**Hand-over after visit: folding rolling table saw stand**

The customer is a chain of hardware stores. Its buyers are carpenters who work alone and take a table saw from van to site. They want a stand that holds the saw at working height and folds, with the saw still bolted on, into something they can wheel away. They expect about 15,000 a year, at a middle price. Cost counts heavily, but returns hurt them more.

What it must do:

- Take either of two saws. The large one has a flat base with four M8 screws on a 480 x 385 mm pattern, reaching 8 to 16 mm below the base. The small one stands on two 24 mm round runners, 419 mm between centres, each with two M6 fixings 224 mm apart.
- Hold the saw's base 530 to 650 mm above the floor.
- Carry 60 kg of saw and timber, with no yield at 1.5 times that, even with the load to one side.
- Weigh no more than 17 kg without the saw.
- Park on its own, folded, within 750 x 750 mm of floor and 1.4 m of height.
- Lock both open and folded. The user's hands are on the load, so the locks are freed by foot, with at most 100 N. A 400 N stamp must do no harm.
- Fold with a 25 kg saw on, with at most 150 N at the hand.
- Stand without rocking when any one ground point is 4 mm high or low.
- Take a 150 N sideways shove where the user holds it.
- Roll over gravel and screws without punctures.
- Live with rain, mud and sawdust.

Our shop is a general metalwork firm: laser and plasma cutting, presses, turning, milling, tube and sheet bending, welding, painting. We have regular suppliers for castings, forgings, headed parts, extrusions, plastic and rubber mouldings, springs, plating and fasteners.

---

The saw stays on while the stand folds, so this is two machines in one: a table that carries 590 N, and a hand truck that carries the same 590 N plus its own weight. The user is alone, with hands on the load and one foot free.

**Getting from table to truck**

A table with four folding legs is the cheapest answer, but then someone lifts a 25 kg saw and up to 17 kg of stand together. I want the stand to tip over onto its own wheels instead. That suggests crossed legs: a main leg each side, running from the front feet up to a handle at the rear, and a wheel leg crossing it.

If the wheel leg ran straight up to the front of the top frame, the three pivots would make a rigid triangle. Something has to slide or break. A slide would travel well over 400 mm along the frame, under the saw and full of sawdust. So I break the leg at a knee. Each side becomes a four-bar linkage: main leg, top frame, strut and wheel leg, on four bolt axes.

The strut runs on past the knee, and 144 mm beyond it a 14 mm pin in its tail lies on the wheel leg. With 60 kg centred, each wheel and each front pivot carries about 148 N. Moments about the crossing give the top frame's pull: 148 x (309 + 260) / 295 = 285 N. The strut's moment at the knee is then 285 x 188 - 148 x 189 = 25.6 N m, which presses the pin down with 25.6 / 0.142 = 180 N. So the saw's weight holds the stand open, and the lock only resists lifting.

Folding turns the wheel legs 93 degrees, until they meet the main legs' cross tube. The top frame then lies on their upper bends, about 5 degrees off the main leg. The main legs splay from 260 to 346 mm either side of the middle and the wheels stand at 300 mm, so the folded wheels pass between the legs with 7 mm to spare. Folding alone would allow both to stand 40 mm further in, but the sideways shove doesn't.

**Tube and joints**

Open, the main leg's largest moment is at the crossing: 147 N x 297 mm = 43.7 N m. All the load on one side, times 1.5, makes it 131 N m. Tube of 32 x 1.5 mm has a section modulus of 1,047 mm³, so it sees 125 MPa. The foot stands 86 mm outside the crossing, and the side moment of 441 N x 86 mm = 38 N m brings this to about 130 MPa. A 25 mm tube would hold too, at about 222 MPa, but would flex 2.2 times as much, and the 18 mm axle shank would leave little of it. I use 32 mm S355 for legs, struts, top frame and loop, and 20 mm for the cross tubes. One bend radius, 75 mm, serves nearly everything; only the grip's dip is wider.

Legs, handle and bottom loop would form a closed ring in one piece, which no bender can finish. I split it at slip joints. The handle, of 28.6 mm tube, goes 56 mm into the legs. At the bottom, a 28.6 mm spigot is welded into each leg and the loop slips over it. Parked, each pad on the loop carries about 208 N, 308 mm from the joint, which is 64 N m. At the spigot's M6 hole that gives about 110 MPa.

The pivots join tubes that lie 16 or 21 mm apart. A stock M8 x 100 bolt has 78 mm of plain shank, and the longer joints are 85 mm across, so the last tube wall would turn on thread. I have shoulder bolts headed instead, 10 mm on the shoulder with an M8 tip. The nut locks against the shoulder, and 0.5 mm of play remains between the two nylon saddles that fill each gap. The price is a special bolt in two lengths.

**One pedal for two locks**

Separate locks for open and folded would mean two things to find with a boot. I use one pedal on the far wheel leg. It pulls a slotted hook plate back off the strut's pin, and its own lower hook leaves a catch under the top frame. Both hooks have sloping noses and snap shut; a torsion spring of 3.2 mm wire returns them. The trodden pedal's heel lands on the brace 75 mm from the pivot, under the tread, which spans 56 to 96 mm. A stamp therefore goes almost straight into the brace, 11.5 mm from the wheel leg.

**Saw, floor and wheels**

Two rails across the frame take the large saw, and two cradle brackets take the runners of the small one. Both pairs are supplied, and the user removes the pair not needed. The rails' M8 threads are rivet nuts, since 1.5 mm of wall holds no thread.

Open, the stand rests on two wheels, a fixed pad and one levelling foot. Four points need only one adjuster. The wheels are 600 mm apart and the feet 692 mm, so a wheel 4 mm out asks 4 x 692 / 600 = 4.6 mm of the foot. It has 5 mm up and 5.5 mm down.

The wheels are 200 mm, with foamed polyurethane tyres on polypropylene hubs. Air tyres would roll more softly but puncture. Each hub turns on a steel sleeve clamped by the nut, with 1 mm of end play, so tightening cannot pinch it. Tipped back, each 13.8 mm journal sees 370 N x 28 mm / 258 mm³ = 40 MPa. The 18 mm shank behind it stands 44 mm out of the leg and sees 370 N x 72 mm / 573 mm³ = 46 MPa. The axle tube between the legs, if it takes the whole moment, sees 370 N x 88 mm / 375 mm³ = 87 MPa.

**Making 15,000 a year**

Bent tubes come off a CNC mandrel bender and are drilled in jigs; straight ones are sawn, and cross tubes coped and vented. Frames are MIG welded, then powder coated with the slip joints masked. Pedal, hook plate, catch and brackets are blanked from 3 mm S355; the pedal is then folded and the brackets are pressed, to 6 mm inside or more. Pins, axle ends, pivot bolts and the latch sleeve are cold headed. At this volume moulds pay for hubs, spacers, knobs, plugs and rubber feet. The deep walls of the plastic ones have draft, except the hub's straight bearing bore. Screws, nuts, washers and rivet nuts are bought.

Assembly starts with the coated frames. Pedal, spring and hook plate go onto the wheel frame. Wheel frame, strut and top frame are laid inside the main frame, then spacers and pivot bolts go in. The loop follows with its parking pads already on, then feet, handle, wheels, brackets and rails.

**Check against the brief**

- Saws: met, for both patterns. The rails' threads lie at 480 x 385 mm, from 0.5 to 8.5 mm below the base, and the cradles at 419 mm, with slots 224 mm apart. Base height: met, 590 mm on the rails and about 593 mm on the brackets, where 530 to 650 mm is allowed.
- 60 kg, and 1.5 times that: the leg tubes reach about 130 MPa open with all the load on one side, and the spigots about 165 MPa parked with it central. Parked with all of it over one spigot, that could double to 330 MPa, close to the 355 MPa yield. The M6 screw must therefore lie crosswise, so that its hole leaves the spigot's top and bottom whole, or the spigot needs a thicker wall. Then this case, the welds and the whole stand are to be tested.
- Mass: not shown yet. I estimate about 15.5 kg against 17 kg, still to be weighed. The spring named below must fit in the 1.5 kg left. My own goal was 14.4 kg.
- Parked size: met, about 600 x 730 mm and 1.25 m high, within 750 x 750 mm and 1.4 m.
- Foot force: I estimate 25 N folded and 40 N open; to be tested. The 400 N stamp is also to be tested.
- Hand force: about 90 N with a 25 kg saw, before the over-centre spring named below is added; to be tested with it. I left out a balance spring, so at 60 kg it rises to some 170 to 230 N.
- Uneven floor: 4.6 mm needed and 5 mm there. That leaves only 0.4 mm for any twist in the welded frames, so it is to be tested. If the jigs can't hold them to that, the foot needs more travel.
- Side shove: for strength, I estimate 27 MPa in the main cross tube; to be tested. For balance, open with a 25 kg saw in the middle, the stand tips at about 397 N x 323 mm / 755 mm = 170 N. But the rails set the large saw 35.5 mm towards the near side, which leaves (397 x 323 - 245 x 35.5) / 755 = 158 N. On an estimated mass that is too close to call met: the saw's own centre of mass has to be found, and its threads moved inward if it tips too soon. With wheels and feet 40 mm further in each side, it would tip at about 137 N. Two cases are missed. Empty and open, it tips at about 152 x 323 / 755 = 65 N, and would need 745 mm each side. Parked, it is taller and narrower and tips sooner. With that saw, even the full 750 mm of floor and the shortest handle its bends allow, with the grip at about 1,050 mm, give at most 397 x 375 / 1,050 = 142 N. The chain must say whether the shove has to hold there and, if so, which limit gives way.
- Punctures: met, as there is no air to lose. Weather: coated, plated or blackened steel, but bare in the masked slip joints, which need grease at assembly; to be tested.
- Price: not costed. Parts, moulds and labour have to be added up before release.

Locking is still missed: both positions lock, but not always unaided. Set down gently, the folded stand rests about 10 degrees short of its latch and needs a push of 50 to 75 N, or a tip onto its wheels. The empty stand may need about 15 N on the handle to latch open. The instructions must say so, but they won't hold a saw that is left unlatched: the stand can't be sold without an over-centre spring that draws the fold home at both ends. Pulling equally at both, it could ask 90 + 75 = 165 N of the hand, so it must pull harder at the folded end and add less than 60 N on the way there. Where it hooks on, its rate and its pull through the whole fold have to be worked out, and whether one spring can do it all. The model that follows doesn't yet have this spring, nor the change at the spigots.

design.py (build123d, millimetres) builds the pieces and their assembly, and ends with product, the parts list, where each made piece names the folder of its shop programs. Its other words: bodies: what moves as one, the first standing still; joins: how the copies of a body hold; joints: a tree, each at 0 in the pose drawn; stops: copies that meet at the end of a range; loops: pins that close a linkage; rolls: how it runs on the floor; springs: their two ends; order: each copy with the way it comes from, and how far; show: about six seconds of the product at work; along: threaded on before the wire is fixed; carries: the load of its use; yearly: how many are made in a year; spec: the ratings, loads, sizes and flows of such a product. Part 1 of 2:

FILE: design.py
"""Folding rolling table saw stand. The handle is at +x; latch and levelling foot are on the far side, +y."""
from math import acos, asin, cos, degrees, radians, sin, sqrt, tan

from build123d import *

X, Y, Z = Vector(1, 0, 0), Vector(0, 1, 0), Vector(0, 0, 1)
NEAR, FAR = SIDES = (-1, 1)
STANDING = (Align.CENTER, Align.CENTER, Align.MIN)
HANGING = (Align.CENTER, Align.CENTER, Align.MAX)


def polar(length, angle):
    """A step in the side view, rising by angle from +x."""
    return (X * cos(radians(angle)) + Z * sin(radians(angle))) * length


# Stock, holes and fasteners
TUBE, INNER_TUBE, CROSS_TUBE, BEND_R = 32, 28.6, 20, 75
R = TUBE / 2
WALL, PLATE, DRAFT, FIT_DRAFT = 1.5, 3, 1, 0.6  # of tubes, latch plates, mouldings and their fitting faces
M8, PITCH, PIVOT_HOLE, M8_HOLE, M6_HOLE = 8, 1.25, 8.5, 9, 6.6
VENT = 4  # lets the air out of welded hollows
WASHER, LARGE_WASHER, NUT, THIN_NUT, WELD_NUT, LONG_NUT = 1.6, 2, 6.8, 4, 6.5, 24
BOLT_LENGTHS, BOLT_THREAD, BOLT_HEAD = (60, 65, 70), 22, 5.3
RELIEF = (6.2, 2)  # the groove between a rolled M8 thread and its shoulder
PLAY, COAT = 0.2, 0.1

# Planes of the four frames, from the middle
LEG_Y, WHEEL_LEG_Y, TOP_Y, STRUT_Y, FOOT_Y = 260, 212, 207, 159, 346
LONG_GAP, SHORT_GAP = LEG_Y - TOP_Y - TUBE, TOP_Y - STRUT_Y - TUBE
SPACER_D, SPACER_WALL = 22, 2  # two cored saddles fill each gap and turn back to back
SHOULDER_D, SHOULDER_HOLE, PIVOT_FLATS = 10, 10.5, 16  # all four tube walls of a pivot run on its bolt's plain shoulder
END_PLAY, PIVOT_TIP = 0.5, 14.8  # the nut draws its washer against the shoulder, and leaves this play between the saddles

# Top frame, rails and brackets. A saw stands on one pair, and the other pair is then taken off
HEIGHT, RAIL_W, RAIL_H, RAIL_CORNER = 590, 30, 15, 2
TOP = Z * (HEIGHT - RAIL_H - R)
TOP_HALF, PIVOT_X, RAIL_X = 352, 268, 240  # the rails lie on the frame and are bolted through it, since its thin round wall holds no thread
RAIL_ENDS, HEAD_HOLE = (-240, 222), 15  # the screw heads pass through the top wall, so the saw lies flat
SAW_HOLES = (-228, 157)  # M8 saw pattern 480 x 385; the saw's screws reach 8 to 16 mm into the rail from above
RIVET_NUT, RIVET_HOLE, RIVET_NUT_L, FLANGE_D, FLANGE = 11, 11.2, 14.5, 15, 1.5  # their nuts are set in the rail's flat underside
RAIL_SLOT, RAIL_SLOT_PITCH = 14, 165
BRACKET_L, BRACKET_T, BRACKET_SCREW_X, EAR_W, CORNER = 252, 3, 95, 28, 4
SADDLE, EAR_BENDS = (-25, 70), [(9, -45, 7), (6, 80, 4), (15, -65, 7)]  # radius, turn, straight
TRIM_TILT, STRIP_TOP, EAR_TOP, EAR_SLOT = 60, 13, 47.5, 14  # the outline, as the press sees it
EAR_SLOTS = [(s * (BRACKET_L - EAR_W) / 2, 35) for s in SIDES]  # for M6 saw screws
CATCH = [(-12, -30, 2), (18, -30, 2), (18, 6, 2), (-12, 6, 2)]  # lies in the notch of the pedal's hook when folded

# Main legs, handle and bottom loop
LEG_ANGLE, LEG_SPAN, LEG_TOP, SPLAY, LEG_CROSS = 47, 404, 68, (44, 170), 222
FOOT_Z, TOE_X = 47, -268
REAR, FRONT = TOP + X * PIVOT_X, TOP - X * PIVOT_X
CROSSING = REAR - polar(LEG_SPAN, LEG_ANGLE)
HANDLE_END, HANDLE_SCREW, HANDLE_RISE = 12, 54, 227
GRIP_ANGLE, GRIP_REACH, DIP, DIP_R = 10, 240, 74, 220
LOOP_FLAT, LOOP_ANGLE, LOOP_RISE, PAD_Y = 98, 37, 230, 238
TOE = Vector(TOE_X, 0, FOOT_Z)
LOOP_BAR = -X * LOOP_FLAT + polar(LOOP_RISE, 180 - LOOP_ANGLE)
PARK_UP = polar(1, 90 - LOOP_ANGLE)
SPIGOT = (-60, 26)
SEAM = 3  # the spigot is fillet welded all round the leg's mouth, and the bead lies in this seam, clear of the loop
BORE, LEAD_IN = TUBE - 2 * WALL, 0.8  # sockets are sized to this bore, and both halves of a slip joint are chamfered
LOOP_SCREW, FOOT_SCREW = -12, -37

# Wheel legs and strut; u runs down the wheel leg from the crossing, v stands square above it
WHEEL_LEG_ANGLE, UPPER_BEND, LOWER_BEND, BRACE, TUBE_END = -35, -20, 190, 26, 22
U, V = polar(1, WHEEL_LEG_ANGLE), polar(1, WHEEL_LEG_ANGLE + 90)
PIN_D, PIN_L, PIN_HEAD, PIN_U = 14, 82, (18, 4), 22
PIN = CROSSING + U * PIN_U + V * (R + PIN_D / 2)
STRUT_TOP, STRUT_CROSS = 15, 240
STRUT_KNEE = 266.6  # lays the folded top frame on the wheel legs' upper bends, which then carry the saw and place the catch
STRUT_WAY, STRUT_PIN = (PIN - FRONT).normalized(), (PIN - FRONT).length
KNEE = FRONT + STRUT_WAY * STRUT_KNEE

# Wheels
WHEEL_D, TYRE_W, TYRE_SHOULDER, AXLE_X = 200, 46, 15, 301
AXLE = Vector(AXLE_X, 0, WHEEL_D / 2)
RIM_R, SIDEWALL_R, HUB_W, HUB_WALL, BOSS_R, BOSS_L, SPOKES = 53, 60, 40, 2.5, 12, 50, 5
FIN_R, FIN_T, FIN_HOLE = 75, 3, 8  # keys the tyre to the rim
HUB_BORE, SLEEVE_D, SLEEVE_BORE, SLEEVE_L = 18.25, 18, 14, 51  # the hub runs on a sleeve that the nut clamps
INNER_WASHER, WHEEL_WASHER = 2.5, 3
SHANK_D, SHANK_HOLE, SHANK_OUT, JOURNAL_D, AXLE_THREAD = 18, 18.25, 60, SLEEVE_BORE - PLAY, 16  # the axle end; its long shank widens the stance
SHANK_IN = sqrt(BORE ** 2 - SHANK_D ** 2) / 2  # its shank stops on the leg's inner wall, where its pilot is plug welded
SLEEVE_END = SHANK_OUT + INNER_WASHER + SLEEVE_L
JOURNAL_END, WHEEL_Y = SLEEVE_END - 1, WHEEL_LEG_Y + SLEEVE_END - SLEEVE_L / 2
AXLE_WAY = (AXLE - CROSSING - U * LOWER_BEND).normalized()
BRACE_AT = CROSSING + U * LOWER_BEND + AXLE_WAY * BRACE

# Latch; outlines are corners (x, y, radius)
PEDAL_U, GUIDE_U, PEDAL_ANGLE, PEDAL_TRAVEL = 138, 70, 14, 30
PEDAL, GUIDE = CROSSING + U * PEDAL_U, CROSSING + U * GUIDE_U
PEDAL_W, PEDAL_Y, PEDAL_BEND, WEB_Z = 51, 207, 2 * PLATE, 31
WEB, TREAD_END, TREAD_EDGE, SCALLOP = (-7, 56), 96, -23, (4, 0, 25)
CHEEK_TOP, WEB_EDGE = WEB_Z - PEDAL_BEND, PEDAL_W / 2 - PLATE - PEDAL_BEND
TREAD = [(WEB[1], 3.5 - WEB_EDGE, 3), (WEB[1] + 6, 3.5 - WEB_EDGE, 3), (WEB[1] + 9, TREAD_EDGE, 3), (TREAD_END, TREAD_EDGE, CORNER)]
CHEEK_Y = PEDAL_Y - PEDAL_W / 2
LINK_HOLE = (19, 22)
LINK = PEDAL + polar(LINK_HOLE[0], PEDAL_ANGLE) + polar(LINK_HOLE[1], PEDAL_ANGLE + 90)
LANDING = (BRACE_AT - PEDAL).rotate(Axis.Y, PEDAL_ANGLE - PEDAL_TRAVEL) + Z * CROSS_TUBE / 2
HEEL = [(LANDING.X - 12, LANDING.Z, 6), (LANDING.X + 11, LANDING.Z, 3), (WEB[1], 22, 6)]  # stops the trodden pedal on the brace
OUTER_CHEEK = [(WEB[0], 20, 3), (-16, -8, 10), (10, -17, 12), (25, 7, 10), (TREAD_END, 16, CORNER)]  # runs on to the tread's end
HOOK_CHEEK = [(WEB[0], 20, 3), (-17, -1, 2), (-47, 12, 4), (-76, 0, 1.5), (-48, -13.5, 1.5), (-51, 1, 1.5), (-38.5, 1, 1.5),
              (-31, -15, 3), (3, -31, 16), (27, 20, 6), *HEEL]  # the notch leaves the catch 3 mm either way for the scatter of the frames
HOOK_PLATE = [(17, 31.5, 1.5), (30, 31.5, 4), (30, -12, 14), (84, -12, 10), (102, 7, 20), (149, 24, 9), (139, 43, 9),
              (80, 12, 20), (46, 12, 10), (46, 44, 10), (35, 86, 3), (22, 56, 40)]
HOOK_Y = CHEEK_Y - WASHER
NECK_D, COLLAR_D, SLOT_L, SLOT_PLAY = 11.5, 16, 17, 0.35  # the hook plate slides on the latch sleeve's neck
SLOT_W = NECK_D + 2 * SLOT_PLAY
NECK_Y = HOOK_Y - PLATE - 2 * PLAY
WIRE, COIL_R, COILS, COIL_PITCH, SPRING_U, PRELOAD = 3.2, 17, 2, 3.3, 30, 24  # the pedal's spring, of EN 10270-1 SH wire
SPRING_TANG, SPRING_HOOK, SPRING_HOLE = 16, (60, 7), 3.6
BUSH_D, BUSH_L = 28, WHEEL_LEG_Y - R - CHEEK_Y - PLATE  # the spring's arbor fills the room between cheek and wheel leg
PEDAL_SLEEVE, PEDAL_SLEEVE_HOLE = 12, 12.5  # the pedal is bolted to a sleeve, which turns in the wheel leg
PEDAL_SLEEVE_L = PEDAL_W - 2 * PLATE - 2 * PLAY  # slips between the cheeks, which the bolt then draws onto it

# Feet, knobs and plugs
PAD_D, PAD_H, FOOT_D, FOOT_H = 35, 39, 37, 20
PAD_RECESS, FOOT_RECESS = (20, 20), (18, 11)  # keep nuts and screw heads off the floor
FOOT_DOWN, FOOT_UP, KNOB_OFF = 5.5, FOOT_Z - R - FOOT_H - LARGE_WASHER - THIN_NUT, 14
KNOB_D, KNOB_H, KNOB_COLLAR, FLUTES, FLUTE_R, NUT_PROUD = 25, 26.5, (19, 4), 6, 3.5, 1
PLUG_CAP = 1.5
PLUG_DEPTH, RAIL_PLUG_DEPTH, SKIRT, PLUG_RIB, SLIT = 9, 6, 1.3, 1, 2
PLUG_GRIP = 0.35  # the ribs stand so far over the bore on each side, and the skirt so far under it

TOP_PATH = [Vector(x, y * TOP_Y) for x, y in ((0, NEAR), (TOP_HALF, NEAR), (TOP_HALF, FAR), (0, FAR))]
KNEE_WAY = (KNEE - CROSSING - U * UPPER_BEND).normalized()
WHEEL_LEG_PATH = [KNEE - CROSSING + KNEE_WAY * TUBE_END, U * UPPER_BEND, U * LOWER_BEND, AXLE - CROSSING + AXLE_WAY * TUBE_END]
UNDER = Y.cross(AXLE_WAY)  # folding ends where this side of the wheel legs meets the main legs' cross tube
FOLD = UNDER.get_angle(polar(-1, LEG_ANGLE)) + degrees(acos((U.dot(UNDER) * LOWER_BEND + R + CROSS_TUBE / 2) / LEG_CROSS))


def u_path(side_view, y, *middle):
    return [p - Y * y for p in side_view] + list(middle) + [p + Y * y for p in side_view[::-1]]


ELBOW = polar(HANDLE_RISE, LEG_ANGLE)
HANDLE_PATH = u_path([polar(HANDLE_END, LEG_ANGLE), ELBOW, ELBOW + polar(GRIP_REACH, GRIP_ANGLE)], LEG_Y,
                     ELBOW + polar(GRIP_REACH - DIP, GRIP_ANGLE))
HANDLE_RADII = [BEND_R, BEND_R, DIP_R, BEND_R, BEND_R]
LOOP_PATH = u_path([-X * SEAM, -X * LOOP_FLAT, LOOP_BAR], FOOT_Y)


def leg_path(side):
    up, out, toe = polar(1, LEG_ANGLE), Y * side * (FOOT_Y - LEG_Y), TOE - CROSSING
    return [up * (LEG_SPAN + LEG_TOP), up * -SPLAY[0], up * -SPLAY[1] + out, up * (toe.Z / up.Z) + out, toe + out]


def through(centre, way, d, across=TUBE):
    """A hole through both walls, as (entry, direction, diameter, depth)."""
    return centre - way * across / 2, way, d, across + 1


def one_wall(centre, way, d, across=TUBE):
    return centre - way * across / 2, way, d, across / 2


HANDLE_SCREW_WAY = polar(1, LEG_ANGLE + 90)
LEG_HOLES = [through(Vector(), Y, SHOULDER_HOLE), through(REAR - CROSSING, Y, SHOULDER_HOLE),
             through(polar(LEG_SPAN + HANDLE_SCREW, LEG_ANGLE), HANDLE_SCREW_WAY, M8_HOLE)]
HANDLE_HOLES = [through(polar(HANDLE_SCREW, LEG_ANGLE) + Y * s * LEG_Y, HANDLE_SCREW_WAY, M8_HOLE, INNER_TUBE) for s in SIDES]
TOE_SCREWS = [(LOOP_SCREW, M6_HOLE), (FOOT_SCREW, M8_HOLE)]
SPIGOT_HOLES = [through(X * x, Z, d, INNER_TUBE) for x, d in TOE_SCREWS]
LOOP_HOLES = [*[through(X * x + Y * s * FOOT_Y, Z, d) for x, d in TOE_SCREWS for s in SIDES],
              *[through(LOOP_BAR + Y * s * PAD_Y, PARK_UP, M8_HOLE) for s in SIDES]]
TOP_HOLES = [hole for y in (-TOP_Y, TOP_Y) for hole in (
    through(Vector(PIVOT_X, y), Y, SHOULDER_HOLE), through(Vector(BRACKET_SCREW_X, y), Y, M8_HOLE), through(Vector(RAIL_X, y), -Z, M8_HOLE))]
LATCH_HOLES = [through(U * GUIDE_U, Y, PIVOT_HOLE), through(U * PEDAL_U, Y, PEDAL_SLEEVE_HOLE), one_wall(U * (PEDAL_U + SPRING_U), Y, SPRING_HOLE)]
STRUT_HOLES = [through(Vector(), Y, SHOULDER_HOLE), through(X * STRUT_KNEE, Y, SHOULDER_HOLE), through(X * STRUT_PIN, Y, PIN_D + PLAY)]
RAIL_HOLES = [*[through(Y * s * TOP_Y, -Z, M8_HOLE, RAIL_H) for s in SIDES], *[through(Y * y, -Z, RIVET_HOLE, RAIL_H) for y in SAW_HOLES]]
HEAD_HOLES = [one_wall(Y * s * TOP_Y, -Z, HEAD_HOLE, RAIL_H) for s in SIDES]
BRACKET_HOLES = [one_wall(X * s * BRACKET_SCREW_X, -Y, M8_HOLE, TUBE + 2 * BRACKET_T) for s in SIDES]
PEDAL_HOLES = [through(Vector(x, 0, z), Y, PIVOT_HOLE, PEDAL_W) for x, z in ((0, 0), LINK_HOLE)]


def wheel_leg_holes(side):
    return [through(KNEE - CROSSING, Y, SHOULDER_HOLE), through(Vector(), Y, SHOULDER_HOLE),
            through(AXLE - CROSSING, -Y * side, JOURNAL_D + PLAY), one_wall(AXLE - CROSSING, -Y * side, SHANK_HOLE)]


def cross_tube_holes(y):
    """A saddle for the side tube at each end, and the vent."""
    return [*[through(Y * s * y, X, TUBE, CROSS_TUBE) for s in SIDES], one_wall(Y * (y - TUBE), Z, VENT, CROSS_TUBE)]


def seat(at, way):
    """The place of a round piece whose z axis points along way."""
    return Plane(at, x_dir=X if abs(way.Y) > 0.5 else Y, z_dir=way).location


def drill(holes):
    for at, way, d, depth in holes:
        with Locations(seat(at - way, way)):
            Cylinder(d / 2, depth + 1, rotation=(0, 0, 30), align=STANDING, mode=Mode.SUBTRACT)


def outline(corners):
    with BuildSketch() as sketch:
        with BuildLine():
            FilletPolyline([c[:2] for c in corners], radius=[c[2] if c[2:] else 0 for c in corners], close=True)
        make_face()
    return sketch.sketch


def turned(corners):
    with BuildPart() as part:
        with BuildSketch(Plane.XZ):
            add(outline(corners))
        revolve(axis=Axis.Z)
    return part.part


def lean(depth, draft=DRAFT):
    """What a moulded wall leans over this depth."""
    return depth * tan(radians(draft))


def tube(corners, holes, d=TUBE, radius=BEND_R, ends=None):
    """ends: "male" or "socket" if they belong to slip joints."""
    with BuildPart() as part:
        with BuildLine():
            FilletPolyline(corners, radius=radius) if corners[2:] else Line(corners)
        with BuildSketch(Plane(corners[0], z_dir=corners[1] - corners[0])):
            Circle(d / 2)
            Circle(d / 2 - WALL, mode=Mode.SUBTRACT)
        sweep()
        if ends:
            inner, outer = part.faces().filter_by(GeomType.PLANE).edges().group_by(SortBy.LENGTH, tol_digits=1)
            chamfer(outer if ends == "male" else inner, LEAD_IN)
        drill(holes)
    return part.part


def make_near_leg():
    return tube(leg_path(NEAR), LEG_HOLES, ends="socket")


def make_far_leg():
    return tube(leg_path(FAR), LEG_HOLES, ends="socket")


def make_spigot():
    return tube([X * x for x in SPIGOT], SPIGOT_HOLES, INNER_TUBE, ends="male")


def make_bottom_loop():
    return tube(LOOP_PATH, LOOP_HOLES, ends="socket")


def make_handle():
    return tube(HANDLE_PATH, HANDLE_HOLES, INNER_TUBE, HANDLE_RADII, ends="male")


def make_top_frame_half():
    return tube(TOP_PATH, TOP_HOLES)


def make_near_wheel_leg():
    return tube(WHEEL_LEG_PATH, wheel_leg_holes(NEAR))


def make_far_wheel_leg():
    return tube(WHEEL_LEG_PATH, wheel_leg_holes(FAR) + LATCH_HOLES)


def make_strut():
    return tube([-X * STRUT_TOP, X * (STRUT_PIN + TUBE_END)], STRUT_HOLES)


def cross_tube(y):
    """Lies between two side tubes at -y and y."""
    return tube([-Y * y, Y * y], cross_tube_holes(y), CROSS_TUBE)


def make_leg_cross_tube():
    return cross_tube(FOOT_Y)


def make_strut_cross_tube():
    return cross_tube(STRUT_Y)


def make_brace():
    """The lower of the two is the axle tube."""
    return cross_tube(WHEEL_LEG_Y)


def make_stop_pin():
    r, head_r, head_h = PIN_D / 2, PIN_HEAD[0] / 2, PIN_HEAD[1]
    return turned([(0, -head_h), (head_r, -head_h, 1.5), (head_r, 0), (r, 0, 0.2), (r, PIN_L, 1), (0, PIN_L)])


def threaded_tip(shoulder, length):
    """The corners of an M8 tip that stands on a shoulder."""
    neck, start = RELIEF[0] / 2, shoulder + RELIEF[1]
    return [(neck, shoulder), (neck, start), (M8 / 2, start), (M8 / 2, shoulder + length), (0, shoulder + length)]


def make_axle_end():
    shank, journal = SHANK_D / 2, JOURNAL_D / 2
    return turned([(0, -BORE / 2), (journal, -BORE / 2, 1), (journal, -SHANK_IN), (shank, -SHANK_IN), (shank, SHANK_OUT),
                   (journal, SHANK_OUT, 0.6), (journal, JOURNAL_END, 0.5), *threaded_tip(JOURNAL_END, AXLE_THREAD)])


def shoulder_length(gap):
    return 2 * (TUBE + COAT) + gap


def pivot_bolt(gap):
    r, shoulder = SHOULDER_D / 2, shoulder_length(gap)
    with BuildPart() as part:
        add(turned([(0, 0), (r, 0), (r, shoulder), *threaded_tip(shoulder, PIVOT_TIP)]))
        with Locations(-Z * BOLT_HEAD):
            add(hexagon(PIVOT_FLATS, BOLT_HEAD))
    return part.part


def make_long_pivot_bolt():
    return pivot_bolt(LONG_GAP)


def make_short_pivot_bolt():
    return pivot_bolt(SHORT_GAP)


def make_rail():
    with BuildPart() as part:
        with BuildSketch(Plane.XZ.offset(-RAIL_ENDS[1])):
            RectangleRounded(RAIL_W, RAIL_H, RAIL_CORNER)
            offset(amount=-WALL, mode=Mode.SUBTRACT)
        extrude(amount=RAIL_ENDS[1] - RAIL_ENDS[0])
        with BuildSketch(), GridLocations(0, RAIL_SLOT_PITCH, 1, 2):
            SlotOverall(RAIL_SLOT, M8_HOLE, rotation=90)
        extrude(amount=RAIL_H, both=True, mode=Mode.SUBTRACT)
        drill(RAIL_HOLES + HEAD_HOLES)
    return part.part


def bracket_line():
    """The underside of the sheet, as (y, z): round the frame tube, straight up, inward, and up again as a cradle."""
    with BuildLine() as line:
        edge = CenterArc((0, 0), R, *SADDLE)
        for radius, turn, straight in EAR_BENDS:
            edge = JernArc(edge @ 1, edge % 1, radius, turn)
            edge = PolarLine(edge @ 1, straight, direction=edge % 1)
    return line.wire()


def eared(end, ear, bottom, strip, top):
    half = [(end, bottom), (end, top), (end - ear, top), (end - ear, strip)]
    return [(s * x, y, CORNER) for s in SIDES for x, y in half[::s]]


def make_bracket():
    with BuildPart() as part:
        with BuildSketch(Plane.YZ.offset(-BRACKET_L / 2)):
            add(Face(bracket_line().offset_2d(BRACKET_T, side=Side.RIGHT)))
        extrude(amount=BRACKET_L)
        drill(BRACKET_HOLES)
        with BuildSketch(Plane(Vector(), -X, Z.rotate(Axis.X, -TRIM_TILT))):
            add(outline(eared(BRACKET_L / 2, EAR_W, -TUBE, STRIP_TOP, EAR_TOP)))
            with Locations(EAR_SLOTS):
                SlotOverall(EAR_SLOT, M6_HOLE, rotation=90, mode=Mode.SUBTRACT)
        extrude(amount=TUBE, both=True, mode=Mode.INTERSECT)
    return part.part


def make_catch():
    with BuildPart() as part:
        extrude(outline(CATCH), PLATE, dir=Z)
    return part.part


LINK_UV = ((LINK - CROSSING).dot(U), (LINK - CROSSING).dot(V))
SLOT_ENDS = [(GUIDE_U - SLOT_PLAY - SLOT_L, 0), (GUIDE_U - SLOT_PLAY, 0)]

def make_hook_plate():
    """Its slot's rear end stops the returning pedal. The stop pin pushes its steep nose back, and the spring slides the nose over the pin."""
    with BuildPart() as part:
        with BuildSketch():
            add(outline(HOOK_PLATE))
            SlotArc(Edge.make_line(*SLOT_ENDS), SLOT_W, mode=Mode.SUBTRACT)
            with Locations(LINK_UV):
                Circle(PIVOT_HOLE / 2, mode=Mode.SUBTRACT)
        extrude(amount=PLATE)
    return part.part


def make_pedal():
    """A web that ends in the tread, and two cheeks folded down; the inner one has the heel, and the hook for the folded stand."""
    with BuildPart() as part:
        with BuildSketch(Plane.XY.offset(WEB_Z)):
            add(outline([SCALLOP, *[(x, -WEB_EDGE) for x in WEB], *TREAD, (TREAD_END, WEB_EDGE), (WEB[0], WEB_EDGE)]))
        extrude(amount=PLATE)
        for s, corners in zip(SIDES, (HOOK_CHEEK, OUTER_CHEEK)):
            with BuildSketch(Plane.XZ.offset(-s * PEDAL_W / 2)):
                add(outline([(WEB[0], CHEEK_TOP), *corners, (corners[-1][0], CHEEK_TOP)]))
            cheek = extrude(amount=s * PLATE)
            revolve(cheek.faces().sort_by(Axis.Z)[-1], Axis((0, s * WEB_EDGE, CHEEK_TOP), X * s), 90)
        drill(PEDAL_HOLES)
    return part.part


LINK_ARM, SPRING_BEND = Vector(LINK_UV) - X * PEDAL_U, 4 + WIRE / 2
FIRST_LEG = 180 + degrees(asin(COIL_R / SPRING_U))

LAST_LEG = LINK_ARM.get_angle(X) - degrees(asin((COIL_R + SPRING_BEND) / LINK_ARM.length))
WRAP = 360 * COILS + FIRST_LEG - LAST_LEG
SPRING_LEGS = sqrt(SPRING_U ** 2 - COIL_R ** 2), sqrt(LINK_ARM.length ** 2 - (COIL_R + SPRING_BEND) ** 2)


def spring_path():
    """From the tang in the wheel leg, round its bush, to the hook behind the link bolt. Treading winds it tighter."""
    with BuildLine() as line:
        coil = Rot(Z=FIRST_LEG + 90) * Rot(X=180) * Helix(COIL_PITCH, COIL_PITCH * WRAP / 360, COIL_R, mode=Mode.PRIVATE)
        FilletPolyline(X * SPRING_U - Z * SPRING_TANG, X * SPRING_U, coil @ 0, radius=SPRING_BEND)
        add(coil)
        leg = PolarLine(coil @ 1, SPRING_LEGS[1], LAST_LEG)
        hook = JernArc(leg @ 1, leg % 1, SPRING_BEND, SPRING_HOOK[0])
        PolarLine(hook @ 1, SPRING_HOOK[1], direction=hook % 1)
    return line.wire()


def make_spring():
    path = spring_path()
    with BuildPart() as part:
        with BuildSketch(path ^ 0):
            Circle(WIRE / 2)
        sweep(path=path)
    return part.part


def make_spring_bush():
    return make_washer(PEDAL_SLEEVE_HOLE, BUSH_D, BUSH_L)


def make_pedal_sleeve():
    return make_washer(PEDAL_SLEEVE - 2 * WALL, PEDAL_SLEEVE, PEDAL_SLEEVE_L)


def make_latch_sleeve():
    collar, length, bore = WHEEL_LEG_Y - R - HOOK_Y - PLAY, WHEEL_LEG_Y - R - NECK_Y, PIVOT_HOLE / 2
    return turned([(bore, 0), (COLLAR_D / 2, 0, 0.5), (COLLAR_D / 2, collar, 0.5), (NECK_D / 2, collar), (NECK_D / 2, length), (bore, length)])


def spacer(gap):
    """Half the gap: a flat thrust face, and a saddle for the tube, from which a ring groove cores it out."""
    bore, r, wall, height = SHOULDER_HOLE / 2, SPACER_D / 2, SPACER_WALL, (gap + R) / 2
    side = lean(height)
    with BuildPart() as part:
        add(turned([(bore, 0), (r, 0), (r, wall), (r - side, height), (r - wall + side, height), (r - wall, wall, 0.7),
                    (bore + wall, wall, 0.7), (bore + wall - side, height), (bore + side, height), (bore, wall)]))
        drill([through(Z * ((gap - END_PLAY) / 2 + R), X, TUBE + 2 * COAT)])
    return part.part


def make_long_spacer():
    return spacer(LONG_GAP)


def make_short_spacer():
    return spacer(SHORT_GAP)


def wheel_blank(corners, mode):
    """Half a section, mirrored, with the keys of the fin added or cut."""
    with BuildPart() as part:
        add(turned(corners))
        mirror(about=Plane.XY)
        with PolarLocations((RIM_R + FIN_R) / 2, 2 * SPOKES, 90):
            Cylinder(FIN_HOLE / 2, FIN_T, mode=mode)
    return part.part


RIM = [(FIN_R, 0), (FIN_R, FIN_T / 2), (RIM_R + lean(HUB_W / 2), FIN_T / 2), (RIM_R, HUB_W / 2)]


def make_hub():
    """Pockets from the two faces alternate, so that each spoke is the floor of a pocket behind it."""
    face, end, bore = HUB_W / 2, BOSS_L / 2, HUB_BORE / 2
    with BuildPart() as part:
        add(wheel_blank([(bore, 0), *RIM, (BOSS_R - PLAY, face), (BOSS_R - 2 * PLAY, end), (bore, end)], Mode.SUBTRACT))
        with BuildSketch(mode=Mode.PRIVATE) as pocket:
            Polygon((0, 0), *[(X * FIN_R).rotate(Axis.Z, s * 90 / SPOKES) for s in SIDES], align=None)
            offset(amount=-HUB_WALL / 2)
            Circle(RIM_R - HUB_WALL, mode=Mode.INTERSECT)
            Circle(BOSS_R, mode=Mode.SUBTRACT)
            fillet(pocket.vertices(), 1.5)
        for plane in (Plane(Z * face, X, Z), Plane(-Z * face, -X, -Z)):
            with BuildSketch(plane), PolarLocations(0, SPOKES):
                add(pocket.sketch)
            extrude(amount=HUB_WALL - HUB_W, taper=DRAFT, mode=Mode.SUBTRACT)
            fillet(part.edges(Select.LAST).group_by(Axis(plane.origin, plane.z_dir))[0], HUB_WALL / 4)
    return part.part


def make_tyre():
    """Flat-free microcellular polyurethane, 0.45 g/cm3, foamed onto the hub at 50 C and 3 bar."""
    r, half = WHEEL_D / 2, TYRE_W / 2
    return wheel_blank([(r, 0), (r, half, TYRE_SHOULDER), (SIDEWALL_R + 2, half, 3), (SIDEWALL_R, HUB_W / 2), *RIM[::-1]], Mode.ADD)


def make_wheel_sleeve():
    return make_washer(SLEEVE_BORE, SLEEVE_D, SLEEVE_L)


def rubber_foot(d, height, recess, shoulder):
    r, bore, (recess_d, depth) = d / 2, PIVOT_HOLE / 2, recess
    return turned([(recess_d / 2 + lean(depth), 0), (r, 0, 2), (r, height, shoulder), (bore, height), (bore, depth), (recess_d / 2, depth)])


def make_pad():
    with BuildPart() as part:
        add(rubber_foot(PAD_D, PAD_H, PAD_RECESS, 0))
        drill([through(Z * FOOT_Z, X, TUBE, PAD_D)])
    return part.part


def make_levelling_foot():
    return rubber_foot(FOOT_D, FOOT_H, FOOT_RECESS, 5)


def make_knob():
    """Moulded over a long M8 nut, which stands proud underneath so that steel jams on steel."""
    collar_d, collar_h = KNOB_COLLAR
    with BuildPart() as part:
        add(turned([(0, NUT_PROUD), (collar_d / 2 - 0.5, NUT_PROUD), (collar_d / 2, collar_h), (KNOB_D / 2, collar_h),
                    (KNOB_D / 2 - lean(KNOB_H), KNOB_H, 3), (0, KNOB_H)]))
        with PolarLocations(KNOB_D / 2 + 1, FLUTES, 30):
            Cone(FLUTE_R, FLUTE_R + lean(KNOB_H), KNOB_H, align=STANDING, mode=Mode.SUBTRACT)
        add(hexagon(13, LONG_NUT), mode=Mode.SUBTRACT)
    return part.part


RIB_INSET = WALL + PLUG_RIB - PLUG_GRIP


def plug(cap, depth, ribs):
    """A cap of the tube's outline, and a thin skirt whose round-nosed ribs are squeezed in the bore."""
    rib = turned([(0, -depth), (PLUG_RIB - lean(depth, FIT_DRAFT), -depth, 0.7), (PLUG_RIB, 0), (0, 0)])
    skirt, hollow = [offset(cap, -WALL - PLUG_GRIP - wall) for wall in (0, SKIRT)]
    with BuildPart() as part:
        extrude(cap, PLUG_CAP)
        fillet(part.edges().group_by(Axis.Z)[-1], 1)
        extrude(skirt, -depth, taper=DRAFT)
        with Locations(ribs):
            add(rib)
        extrude(hollow.moved(Pos(Z=-depth)), depth, taper=DRAFT, mode=Mode.SUBTRACT)
        fillet(part.edges(Select.LAST).group_by(Axis.Z)[-1], 0.5)
    return part.part


def make_tube_plug():
    return plug(Circle(R), PLUG_DEPTH, PolarLocations(R - RIB_INSET, 6, 30).locations)


def make_rail_plug():
    ribs = [*GridLocations(RAIL_W / 3, RAIL_H - 2 * RIB_INSET, 2, 2), *GridLocations(RAIL_W - 2 * RIB_INSET, RAIL_H / 3, 2, 2)]
    body = plug(RectangleRounded(RAIL_W, RAIL_H, RAIL_CORNER), RAIL_PLUG_DEPTH, ribs)
    with BuildPart() as part:
        add(body)
        with BuildSketch(Plane.XY.offset(-RAIL_PLUG_DEPTH)):  # slits let so small a skirt spring inward
            Rectangle(RAIL_W, SLIT)
            Rectangle(SLIT, RAIL_H)
        extrude(amount=RAIL_PLUG_DEPTH, taper=DRAFT, mode=Mode.SUBTRACT)
    return part.part


# Bought parts
def hexagon_blank(flats, height):
    r, corner, edge = flats / 2 - 0.05, flats / sqrt(3) + 0.05, flats / 16
    return [(0, 0), (r, 0), (corner, edge), (corner, height - edge), (r, height), (0, height)]


def hexagon(flats, height):
    with BuildPart() as part:
        add(turned(hexagon_blank(flats, height)))
        with BuildSketch():
            RegularPolygon(flats / 2, 6, major_radius=False)
        extrude(amount=height, mode=Mode.INTERSECT)
    return part.part


def make_bolt(length):
    with BuildPart() as part:
        add(hexagon(13, BOLT_HEAD))
        Cylinder(M8 / 2, length, align=HANGING)
    return part.part


def make_screw(d, length, key):
    head_r, head_h = 0.875 * d, 0.55 * d
    with BuildPart() as part:
        add(turned([(0, -length), (d / 2, -length), (d / 2, 0), (head_r, 0), (head_r, head_h, 0.48 * d), (0, head_h)]))
        with BuildSketch(Plane.XY.offset(head_h)):
            RegularPolygon(key / 2, 6, major_radius=False)
        extrude(amount=-d / 3, mode=Mode.SUBTRACT)
    return part.part


def make_nut(d, flats, height, over_ring=0):
    with BuildPart() as part:
        add(hexagon(flats, height))
        if over_ring:
            with Locations(Z * height):
                Cone(0.47 * flats, 0.4 * flats, over_ring - height, align=STANDING)
        Hole(d / 2)
    return part.part


def make_rivet_nut():
    bore, body, flange = M8 / 2, RIVET_NUT / 2, FLANGE_D / 2  # without the bulge that setting raises inside the tube
    return turned([(bore, -FLANGE), (flange, -FLANGE), (flange, 0), (body, 0), (body, RIVET_NUT_L), (bore, RIVET_NUT_L)])


def make_washer(bore, d, thickness):
    with BuildPart() as part:
        Cylinder(d / 2, thickness, align=STANDING)
        Hole(bore / 2)
    return part.part


def both(at, y, facing=1):
    """Two places on a cross axis, near then far, that face outward (or inward, -1)."""
    return [seat(at + Y * s * y, Y * s * facing) for s in SIDES]


def along(at, way):
    """The place of a piece whose x axis points along way, in the side view."""
    return Plane(at, x_dir=way, z_dir=way.cross(Y)).location


def saddles(pivots):
    """Places of the spacers: near and far on the outer tube, then on the inner one."""
    return [Plane(at + Y * s * (outer + inner + facing * END_PLAY) / 2, way, Y * s * facing).location
            for at, outer, inner, ways in pivots for way, facing in zip(ways, (1, -1)) for s in SIDES]


# Pivots: axis, plane of the outer tube, plane of the inner tube, and the ways that the two run
LEG_WAY = polar(1, LEG_ANGLE)
LONG_PIVOTS = [(REAR, LEG_Y, TOP_Y, (LEG_WAY, -X)), (KNEE, WHEEL_LEG_Y, STRUT_Y, (KNEE_WAY, STRUT_WAY))]
SHORT_PIVOTS = [(CROSSING, LEG_Y, WHEEL_LEG_Y, (LEG_WAY, U)), (FRONT, TOP_Y, STRUT_Y, (X, -STRUT_WAY))]
PIVOT_ENDS = [place for at, _, inner, _ in LONG_PIVOTS + SHORT_PIVOTS for place in both(at, inner - R - 2 * COAT, -1)]
FIXED_FOOT, LEVEL_FOOT = [Vector(TOE_X + FOOT_SCREW, s * FOOT_Y) for s in SIDES]
PARKING = [TOE + LOOP_BAR + Y * s * PAD_Y for s in SIDES]
HANDLE_JOINTS = [REAR + polar(HANDLE_SCREW, LEG_ANGLE) + Y * s * LEG_Y for s in SIDES]
LOOP_JOINTS = [TOE + X * LOOP_SCREW + Y * s * FOOT_Y for s in SIDES]
RAILS = [TOP + X * s * RAIL_X + Z * (R + RAIL_H / 2) for s in SIDES]
RAIL_JOINTS = [TOP + X * x * RAIL_X + Y * s * TOP_Y for x in SIDES for s in SIDES]
SPRING = Plane(PEDAL + Y * (CHEEK_Y + PLATE + WIRE / 2 + PLAY), U, -Y)

if __name__ == "__main__":
    spigot, top_half, strut, stop_pin, axle_end = make_spigot(), make_top_frame_half(), make_strut(), make_stop_pin(), make_axle_end()
    rail, bracket, brace, pad, knob = make_rail(), make_bracket(), make_brace(), make_pad(), make_knob()
    hub, tyre, sleeve, tube_plug, rail_plug = make_hub(), make_tyre(), make_wheel_sleeve(), make_tube_plug(), make_rail_plug()
    long_spacer, short_spacer, long_bolt, short_bolt = make_long_spacer(), make_short_spacer(), make_long_pivot_bolt(), make_short_pivot_bolt()
    bolt = {length: make_bolt(length) for length in BOLT_LENGTHS}
    screw, lock_nut = make_screw(8, 45, 5), make_nut(8, 13, NUT, 9.2)
    washer, large_washer = make_washer(8.4, 16, WASHER), make_washer(8.4, 24, LARGE_WASHER)
    knobs = [Pos(FIXED_FOOT + Z * (FOOT_Z + R + WASHER)), Pos(LEVEL_FOOT + Z * (FOOT_Z + R + WELD_NUT))]
    wheels = [place * Rot(Z=turn) for place, turn in zip(both(AXLE, WHEEL_Y), (5, -5))]
    pad_floor = FOOT_Z - PAD_RECESS[1]
    assembly = Compound(children=[
        Pos(CROSSING - Y * LEG_Y) * make_near_leg(),  # Near leg-1
        Pos(CROSSING + Y * LEG_Y) * make_far_leg(),  # Far leg-1
        along(CROSSING - polar(LEG_CROSS, LEG_ANGLE), LEG_WAY) * make_leg_cross_tube(),  # Leg cross tube-1
        *[Pos(TOE + Y * s * FOOT_Y) * spigot for s in SIDES],  # Spigot
        Pos(TOE) * make_bottom_loop(),  # Bottom loop-1
        Pos(REAR) * make_handle(),  # Handle-1
        *[Pos(TOP) * Rot(Z=turn) * top_half for turn in (180, 0)],  # Top frame half
        Pos(FRONT + Y * TOP_Y - Z * (R + PLATE)) * make_catch(),  # Catch-1
        *[Pos(at) * rail for at in RAILS],  # Rail
        *[seat(at + Y * y, Y * s) * rail_plug for at in RAILS for s, y in zip(SIDES, RAIL_ENDS)],  # Rail plug
        *[Pos(TOP) * Rot(Z=turn) * Pos(Y * TOP_Y) * bracket for turn in (180, 0)],  # Bracket
        *[along(FRONT + Y * s * STRUT_Y, STRUT_WAY) * strut for s in SIDES],  # Strut
        along(FRONT + STRUT_WAY * STRUT_CROSS, STRUT_WAY) * make_strut_cross_tube(),  # Strut cross tube-1
        *[place * stop_pin for place in both(PIN, STRUT_Y - R)],  # Stop pin
        Pos(CROSSING - Y * WHEEL_LEG_Y) * make_near_wheel_leg(),  # Near wheel leg-1
        Pos(CROSSING + Y * WHEEL_LEG_Y) * make_far_wheel_leg(),  # Far wheel leg-1
        *[along(at, AXLE_WAY) * brace for at in (BRACE_AT, AXLE)],  # Brace
        *[place * axle_end for place in both(AXLE, WHEEL_LEG_Y)],  # Axle end
        *[seat(PIN + STRUT_WAY * TUBE_END + Y * s * STRUT_Y, STRUT_WAY) * tube_plug for s in SIDES],  # Tube plug
        *[seat(at + way * TUBE_END + Y * s * WHEEL_LEG_Y, way) * tube_plug for at, way in ((KNEE, KNEE_WAY), (AXLE, AXLE_WAY)) for s in SIDES],  # Tube plug
        *[seat(FRONT - STRUT_WAY * STRUT_TOP + Y * s * STRUT_Y, -STRUT_WAY) * tube_plug for s in SIDES],  # Tube plug
        *[place * long_spacer for place in saddles(LONG_PIVOTS)],  # Long spacer
        *[place * short_spacer for place in saddles(SHORT_PIVOTS)],  # Short spacer
        *[place * long_bolt for at, outer, *_ in LONG_PIVOTS for place in both(at, outer + R, -1)],  # Long pivot bolt
        *[place * short_bolt for at, outer, *_ in SHORT_PIVOTS for place in both(at, outer + R, -1)],  # Short pivot bolt
        *[place * washer for place in PIVOT_ENDS],  # Washer M8
        *[place * Pos(Z * WASHER) * lock_nut for place in PIVOT_ENDS],  # Lock nut M8
        *[place * hub for place in wheels],  # Hub
        *[place * tyre for place in wheels],  # Tyre
        *[place * make_washer(15, 28, INNER_WASHER) for place in both(AXLE, WHEEL_LEG_Y + SHANK_OUT)],  # Washer M14
        *[place * sleeve for place in both(AXLE, WHEEL_Y - SLEEVE_L / 2)],  # Wheel sleeve
        *[place * make_washer(9, 28, WHEEL_WASHER) for place in both(AXLE, WHEEL_LEG_Y + SLEEVE_END)],  # Wheel washer
        *[place * lock_nut for place in both(AXLE, WHEEL_LEG_Y + SLEEVE_END + WHEEL_WASHER)],  # Lock nut M8
        along(PEDAL + Y * PEDAL_Y, polar(1, PEDAL_ANGLE)) * make_pedal(),  # Pedal-1
        Plane(CROSSING + Y * HOOK_Y, U, -Y).location * make_hook_plate(),  # Hook plate-1
        SPRING.location * make_spring(),  # Spring-1
        seat(PEDAL + Y * (CHEEK_Y + PLATE), Y) * make_spring_bush(),  # Spring bush-1
        seat(PEDAL + Y * (PEDAL_Y - PEDAL_SLEEVE_L / 2), Y) * make_pedal_sleeve(),  # Pedal sleeve-1
        seat(PEDAL + Y * CHEEK_Y, -Y) * bolt[65],  # Bolt M8x65-1
        seat(PEDAL + Y * (CHEEK_Y + PEDAL_W), Y) * lock_nut,  # Lock nut M8-11
        seat(LINK + Y * (HOOK_Y - PLATE - 2 * PLAY), -Y) * bolt[70],  # Bolt M8x70-1
        seat(LINK + Y * HOOK_Y, Y) * washer,  # Washer M8-9
        seat(LINK + Y * (CHEEK_Y + PEDAL_W + 2 * PLAY), Y) * lock_nut,  # Lock nut M8-12
        seat(GUIDE + Y * (WHEEL_LEG_Y + R), Y) * bolt[65],  # Bolt M8x65-2
        seat(GUIDE + Y * (WHEEL_LEG_Y - R), -Y) * make_latch_sleeve(),  # Latch sleeve-1
        seat(GUIDE + Y * NECK_Y, -Y) * washer,  # Washer M8-10
        seat(GUIDE + Y * (NECK_Y - WASHER), -Y) * lock_nut,  # Lock nut M8-13
        *[seat(at + HANDLE_SCREW_WAY * R, HANDLE_SCREW_WAY) * screw for at in HANDLE_JOINTS],  # Screw M8x45
        *[seat(at - HANDLE_SCREW_WAY * R, -HANDLE_SCREW_WAY) * lock_nut for at in HANDLE_JOINTS],  # Lock nut M8
        *[place * screw for s in SIDES for place in both(TOP + X * s * BRACKET_SCREW_X, TOP_Y + R + BRACKET_T)],  # Screw M8x45
        *[place * lock_nut for s in SIDES for place in both(TOP + X * s * BRACKET_SCREW_X, TOP_Y - R, -1)],  # Lock nut M8

        *[Pos(at + Z * (R + WALL)) * screw for at in RAIL_JOINTS],  # Screw M8x45
        *[seat(at - Z * R, -Z) * lock_nut for at in RAIL_JOINTS],  # Lock nut M8
        *[Pos(at + Y * y - Z * RAIL_H / 2) * make_rivet_nut() for at in RAILS for y in SAW_HOLES],  # Rivet nut
        *[Pos(at + Z * R) * make_screw(6, 45, 4) for at in LOOP_JOINTS],  # Screw M6x45
        *[seat(at - Z * R, -Z) * make_nut(6, 10, 5.2, 7) for at in LOOP_JOINTS],  # Lock nut M6
        *[seat(at - PARK_UP * FOOT_Z, PARK_UP) * pad for at in PARKING],  # Pad
        *[seat(at + PARK_UP * (R + WASHER), PARK_UP) * make_screw(8, 60, 5) for at in PARKING],  # Screw M8x60
        *[seat(at + PARK_UP * R, PARK_UP) * washer for at in PARKING],  # Washer M8
        *[seat(at - PARK_UP * pad_floor, -PARK_UP) * washer for at in PARKING],  # Washer M8
        *[seat(at - PARK_UP * (pad_floor + WASHER), -PARK_UP) * lock_nut for at in PARKING],  # Lock nut M8
        Pos(FIXED_FOOT) * pad,  # Pad-3
        seat(FIXED_FOOT + Z * (PAD_RECESS[1] - WASHER), -Z) * bolt[60],  # Bolt M8x60-1
        *[Pos(FIXED_FOOT + Z * z) * washer for z in (PAD_RECESS[1] - WASHER, FOOT_Z + R)],  # Washer M8
        Pos(LEVEL_FOOT) * make_levelling_foot(),  # Levelling foot-1
        seat(LEVEL_FOOT + Z * (FOOT_RECESS[1] - WASHER), -Z) * make_screw(8, 75, 5),  # Screw M8x75-1
        seat(LEVEL_FOOT + Z * FOOT_RECESS[1], -Z) * washer,  # Washer M8-17
        Pos(LEVEL_FOOT + Z * FOOT_H) * large_washer,  # Large washer M8-1
        Pos(LEVEL_FOOT + Z * (FOOT_H + LARGE_WASHER)) * make_nut(8, 13, THIN_NUT),  # Thin nut-1
        Pos(LEVEL_FOOT + Z * (FOOT_Z + R)) * make_nut(8, 14, WELD_NUT),  # Weld nut-1
        *[place * knob for place in knobs],  # Knob
        *[place * make_nut(8, 13, LONG_NUT) for place in knobs],  # Long nut
    ])


def copies(name, *numbers):
    return [f"{name}-{n}" for n in numbers]


def made(material, finish, *names, **more):
    return {name: {"folder": name.lower().replace(" ", "_"), "material": material, "finish": finish, **more} for name in names}


def put(way, travel, *names):
    return [{"put": [name], "from": way, "travel": travel} for name in names]

def put_both(name, *near_copies, travel=100, way=Y):
    """Near and far copies follow each other, and each comes from its own side."""
    return [step for n in near_copies for s, copy in zip(SIDES, copies(name, n, n + 1)) for step in put(way * s, travel, copy)]


def put_spacers(name, pivots):
    """Each is brought into the gap beside its pivot, seated on its tube, and slid along it."""
    planes = [Plane(place) for place in saddles(pivots)]
    return [{"put": [f"{name}-{n}"], "path": [p.x_dir * 25, p.z_dir * -6, p.y_dir * (60 if p.y_dir.Z > 0 else -60)]}
            for n, p in enumerate(planes, 1)]


def group(name, first, *steps):
    return {"group": name, "steps": [{"put": [first]}, *steps]}


def joined(how, *pairs):
    return [[a, b, how] for ones, others in pairs for a, b in zip(ones, others)]


def hinge(name, on, moves, at, **more):
    return {"name": name, "type": "hinge", "on": on, "moves": moves, "at": at, "axis": Y, **more}


def screwed(name, on, moves, low, high, **more):
    """A joint on the levelling screw, with its travel in mm."""
    return {"name": name, "type": "screw", "on": on, "moves": moves, "at": LEVEL_FOOT, "axis": Z, "pitch": PITCH,
            "range": [360 * low / PITCH, 360 * high / PITCH], **more}


def thread(end, start=0, male=False):
    return [{"male": male, "d": M8, "pitch": PITCH, "from": [0, 0, start], "to": [0, 0, end]}]


RATED = 590  # N, for a load of 60 kg
LEGS, WHEEL_LEGS = ["Near leg-1", "Far leg-1"], ["Near wheel leg-1", "Far wheel leg-1"]
GREY, MID_GREY, BLACK, BLACK_ZINC = "#4b4c4d paint", "#68696a paint", "#2a2a2a plastic", "blackened steel"  # fasteners are black zinc plated
STANDARD = {"Screw M8x75": "ISO7380 M8x75", "Screw M8x60": "ISO7380 M8x60", "Screw M8x45": "ISO7380 M8x45", "Screw M6x45": "ISO7380 M6x45",
            "Lock nut M8": "ISO7040 M8", "Lock nut M6": "ISO7040 M6", "Thin nut": "ISO4035 M8", "Washer M8": "ISO7089 M8", "Washer M14": "ISO7089 M14",
            "Large washer M8": "large washer ISO 7093 8.4 x 24 x 2", "Wheel washer": "large washer ISO 7094 9 x 28 x 3"}

product = {
    "name": "Folding rolling table saw stand",
    "yearly": 15000,
    "pieces": {
        **made("structural steel S355", GREY, "Near leg", "Far leg", "Leg cross tube", "Spigot", "Bottom loop", "Handle", "Top frame half",
               "Catch", "Strut", "Strut cross tube", "Near wheel leg", "Far wheel leg", "Brace"),
        **made("mild steel S235", MID_GREY, "Rail"),
        **made("structural steel S355", MID_GREY, "Bracket"),
        **made("cold-heading steel C10C", GREY, "Stop pin", "Axle end"),
        **made("cold-heading steel C10C", "zinc steel", "Latch sleeve"),
        **made("bolt steel 23MnB4", BLACK_ZINC, "Long pivot bolt", "Short pivot bolt"),
        **made("mild steel S235", "zinc steel", "Pedal sleeve", "Wheel sleeve"),
        **made("structural steel S355", "#d6353b paint", "Pedal", "Hook plate"),
        **made("spring steel", "blackened steel", "Spring"),
        **made("PA6", BLACK, "Long spacer", "Short spacer"),
        **made("acetal (POM)", BLACK, "Spring bush"),
        **made("PA6", "#858585 plastic", "Knob"),
        **made("PP", "#3a3a3a plastic", "Hub"),
        **made("foam", "black rubber", "Tyre"),  # microcellular polyurethane of 65 Shore A
        **made("HDPE", BLACK, "Tube plug", "Rail plug", flexible=True),  # only skirt and ribs give
        **made("rubber NR", "black rubber", "Pad", "Levelling foot"),
        **{name: {"bought": part, "finish": BLACK_ZINC} for name, part in STANDARD.items()},
        # The link bolt works as a pin, and its lock nut is left with end play
        **{f"Bolt M8x{length}": {"bought": f"hexagon bolt DIN 931 M8 x {length}, plain shank, class 10.9", "finish": BLACK_ZINC,
                                 "threads": thread(-length, BOLT_THREAD - length, male=True)} for length in BOLT_LENGTHS},
        "Rivet nut": {"bought": "steel rivet nut M8, flat head, knurled body", "finish": "zinc steel", "threads": thread(RIVET_NUT_L, RIVET_NUT_L - M8)},
        "Long nut": {"bought": "coupling nut DIN 6334 M8", "finish": "zinc steel", "threads": thread(LONG_NUT)},
        "Weld nut": {"bought": "weld nut DIN 929 M8", "material": "mild steel S235", "finish": GREY, "threads": thread(WELD_NUT)},
    },
    "bodies": {  # pivot bolts and the spring's bush are free to turn, but each is listed with one body
        "main frame": ["Near leg-1"],
        "top frame": [*copies("Top frame half", 1, 2), "Catch-1", *copies("Rail", 1, 2), *copies("Rail plug", 1, 2, 3, 4), *copies("Bracket", 1, 2),
                      *copies("Screw M8x45", *range(3, 11)), *copies("Rivet nut", 1, 2, 3, 4), *copies("Long spacer", 3, 4), *copies("Short spacer", 5, 6),
                      *copies("Short pivot bolt", 3, 4), *copies("Washer M8", 7, 8), *copies("Lock nut M8", 7, 8, *range(16, 24))],
        "strut": [*copies("Strut", 1, 2), "Strut cross tube-1", *copies("Stop pin", 1, 2), *copies("Tube plug", 1, 2, 7, 8),
                  *copies("Long spacer", 7, 8), *copies("Short spacer", 7, 8)],
        "wheel frame": [*WHEEL_LEGS, *copies("Brace", 1, 2), *copies("Axle end", 1, 2), *copies("Tube plug", 3, 4, 5, 6), *copies("Long spacer", 5, 6),
                        *copies("Short spacer", 3, 4), *copies("Long pivot bolt", 3, 4), *copies("Washer M8", 3, 4, 10),
                        *copies("Lock nut M8", 3, 4, 9, 10, 13), *copies("Washer M14", 1, 2), *copies("Wheel sleeve", 1, 2),
                        *copies("Wheel washer", 1, 2), "Bolt M8x65-2", "Latch sleeve-1", "Spring-1"],
        "pedal": ["Pedal-1", "Bolt M8x65-1", "Pedal sleeve-1", "Spring bush-1", "Bolt M8x70-1", "Washer M8-9", *copies("Lock nut M8", 11, 12)],
        "hook": ["Hook plate-1"],
        "near wheel": ["Hub-1", "Tyre-1"],
        "far wheel": ["Hub-2", "Tyre-2"],
        "foot": ["Screw M8x75-1", "Levelling foot-1", "Washer M8-17", "Large washer M8-1", "Thin nut-1"],
        "knob": ["Knob-2", "Long nut-2"],
    },
    "joins": [
        *joined("weld", (LEGS, copies("Leg cross tube", 1, 1)), (LEGS, copies("Spigot", 1, 2)), (["Bottom loop-1"], ["Weld nut-1"]),  # all MIG
                (["Top frame half-2", "Catch-1"], copies("Top frame half", 1, 1)),
                (copies("Strut", 1, 2, 1, 2), copies("Strut cross tube", 1, 1) + copies("Stop pin", 1, 2)),
                (WHEEL_LEGS * 3, copies("Brace", 1, 1, 2, 2) + copies("Axle end", 1, 2))),
        *joined("press", (copies("Tube plug", 1, 2, 7, 8), copies("Strut", 1, 2, 1, 2)), (copies("Tube plug", 3, 4, 5, 6), WHEEL_LEGS * 2),
                (copies("Rail plug", 1, 2, 3, 4), copies("Rail", 1, 1, 2, 2))),
        *joined("crimp", (copies("Rivet nut", 1, 2, 3, 4), copies("Rail", 1, 1, 2, 2))),
        ["Thin nut-1", "Screw M8x75-1", "glue"],  # threadlocker
        *joined("overmould", (copies("Knob", 1, 2), copies("Long nut", 1, 2)), (copies("Tyre", 1, 2), copies("Hub", 1, 2))),
    ],
    "joints": [
        # The hooks hold the fold at its ends, and a hand between. The handle lifts the main frame off its feet and up-ends it on the loop
        hinge("fold", "main frame", "wheel frame", CROSSING, range=[0, FOLD], after={"pedal": PEDAL_TRAVEL}, lifted=True, holds_by="hand"),
        hinge("top", "main frame", "top frame", REAR),
        hinge("knee", "wheel frame", "strut", KNEE),
        hinge("pedal", "wheel frame", "pedal", PEDAL + Y * PEDAL_Y, range=[0, PEDAL_TRAVEL]),
        {"name": "slot", "type": "turn-slide", "on": "wheel frame", "moves": "hook", "at": GUIDE + Y * HOOK_Y, "axis": U, "about": Y},
        hinge("near wheel", "wheel frame", "near wheel", AXLE - Y * WHEEL_Y),
        hinge("far wheel", "wheel frame", "far wheel", AXLE + Y * WHEEL_Y),
        # Only this corner is lifted to turn the foot
        screwed("level", "main frame", "foot", -FOOT_DOWN, FOOT_UP, after={"lock": 360 * FOOT_DOWN / PITCH}, lifted=True,
                holds_by=["Long nut-2", "Weld nut-1"]),
        screwed("lock", "foot", "knob", 0, KNOB_OFF, comes_out=True),
    ],
    "loops": [{"between": ["strut", "top frame"], "at": FRONT, "axis": Y},
              {"between": ["hook", "pedal"], "at": LINK + Y * HOOK_Y, "axis": Y}],
    "stops": [{"joint": "fold", "at": 0, "between": ["Stop pin-1", "Near wheel leg-1"]},  # both fold stops act on the far side too
              {"joint": "fold", "at": FOLD, "between": ["Near wheel leg-1", "Leg cross tube-1"]},
              {"joint": "pedal", "at": 0, "between": ["Hook plate-1", "Latch sleeve-1"]},
              {"joint": "pedal", "at": PEDAL_TRAVEL, "between": ["Pedal-1", "Brace-1"]}],
    "springs": [{"copy": "Spring-1", "from": ["wheel frame", SPRING.from_local_coords(spring_path() @ 0)],
                 "to": ["pedal", SPRING.from_local_coords(spring_path() @ 1)]}],
    "rolls": {"along": X, "wheels": [["near wheel", "Tyre-1"], ["far wheel", "Tyre-2"]]},  # only when folded and tipped back
    "order": [  # each frame is coated after its last weld, before plugs and fasteners go in
        group("legs", "Leg cross tube-1", *put(-Y, 30, LEGS[0]), *put(Y, 30, LEGS[1]), *put(-X, 30, "Spigot-1", "Spigot-2")),  # the jig pins each spigot by its holes
        group("far side", WHEEL_LEGS[1], *put(Y, 50, "Axle end-2")),  # welded in both walls, before the axle tube covers the inner one
        group("wheel frame", WHEEL_LEGS[0], *put(-Y, 50, "Axle end-1"), *put(Y, 30, "Brace-1", "Brace-2", "@far side"),
              *put(KNEE_WAY, 20, *copies("Tube plug", 3, 4)), *put(AXLE_WAY, 20, *copies("Tube plug", 5, 6)),
              *put(-Y, 50, "Pedal sleeve-1", "Spring bush-1", "Spring-1"), *put(V, 100, "Pedal-1"),
              *put(-Y, 70, "Bolt M8x65-1"), *put(Y, 70, "Bolt M8x65-2"),
              *put(-Y, 80, "Latch sleeve-1", "Washer M8-9", "Hook plate-1", "Bolt M8x70-1", "Washer M8-10", "Lock nut M8-13"),
              *put(Y, 15, *copies("Lock nut M8", 11, 12))),
        group("strut", "Strut cross tube-1", *put_both("Strut", 1), *put_both("Stop pin", 1, way=-Y),
              *put(STRUT_WAY, 20, *copies("Tube plug", 1, 2)), *put(-STRUT_WAY, 20, *copies("Tube plug", 7, 8))),
        group("top frame", "Top frame half-1", *put(X, 20, "Top frame half-2"), *put(-Z, 30, "Catch-1")),
        group("loop", "Bottom loop-1", *put(Z, 20, "Weld nut-1"), *put(PARK_UP, 70, *copies("Washer M8", 11, 12), *copies("Screw M8x60", 1, 2)),
              *put(-PARK_UP, 40, *copies("Pad", 1, 2), *copies("Washer M8", 13, 14), *copies("Lock nut M8", 24, 25))),
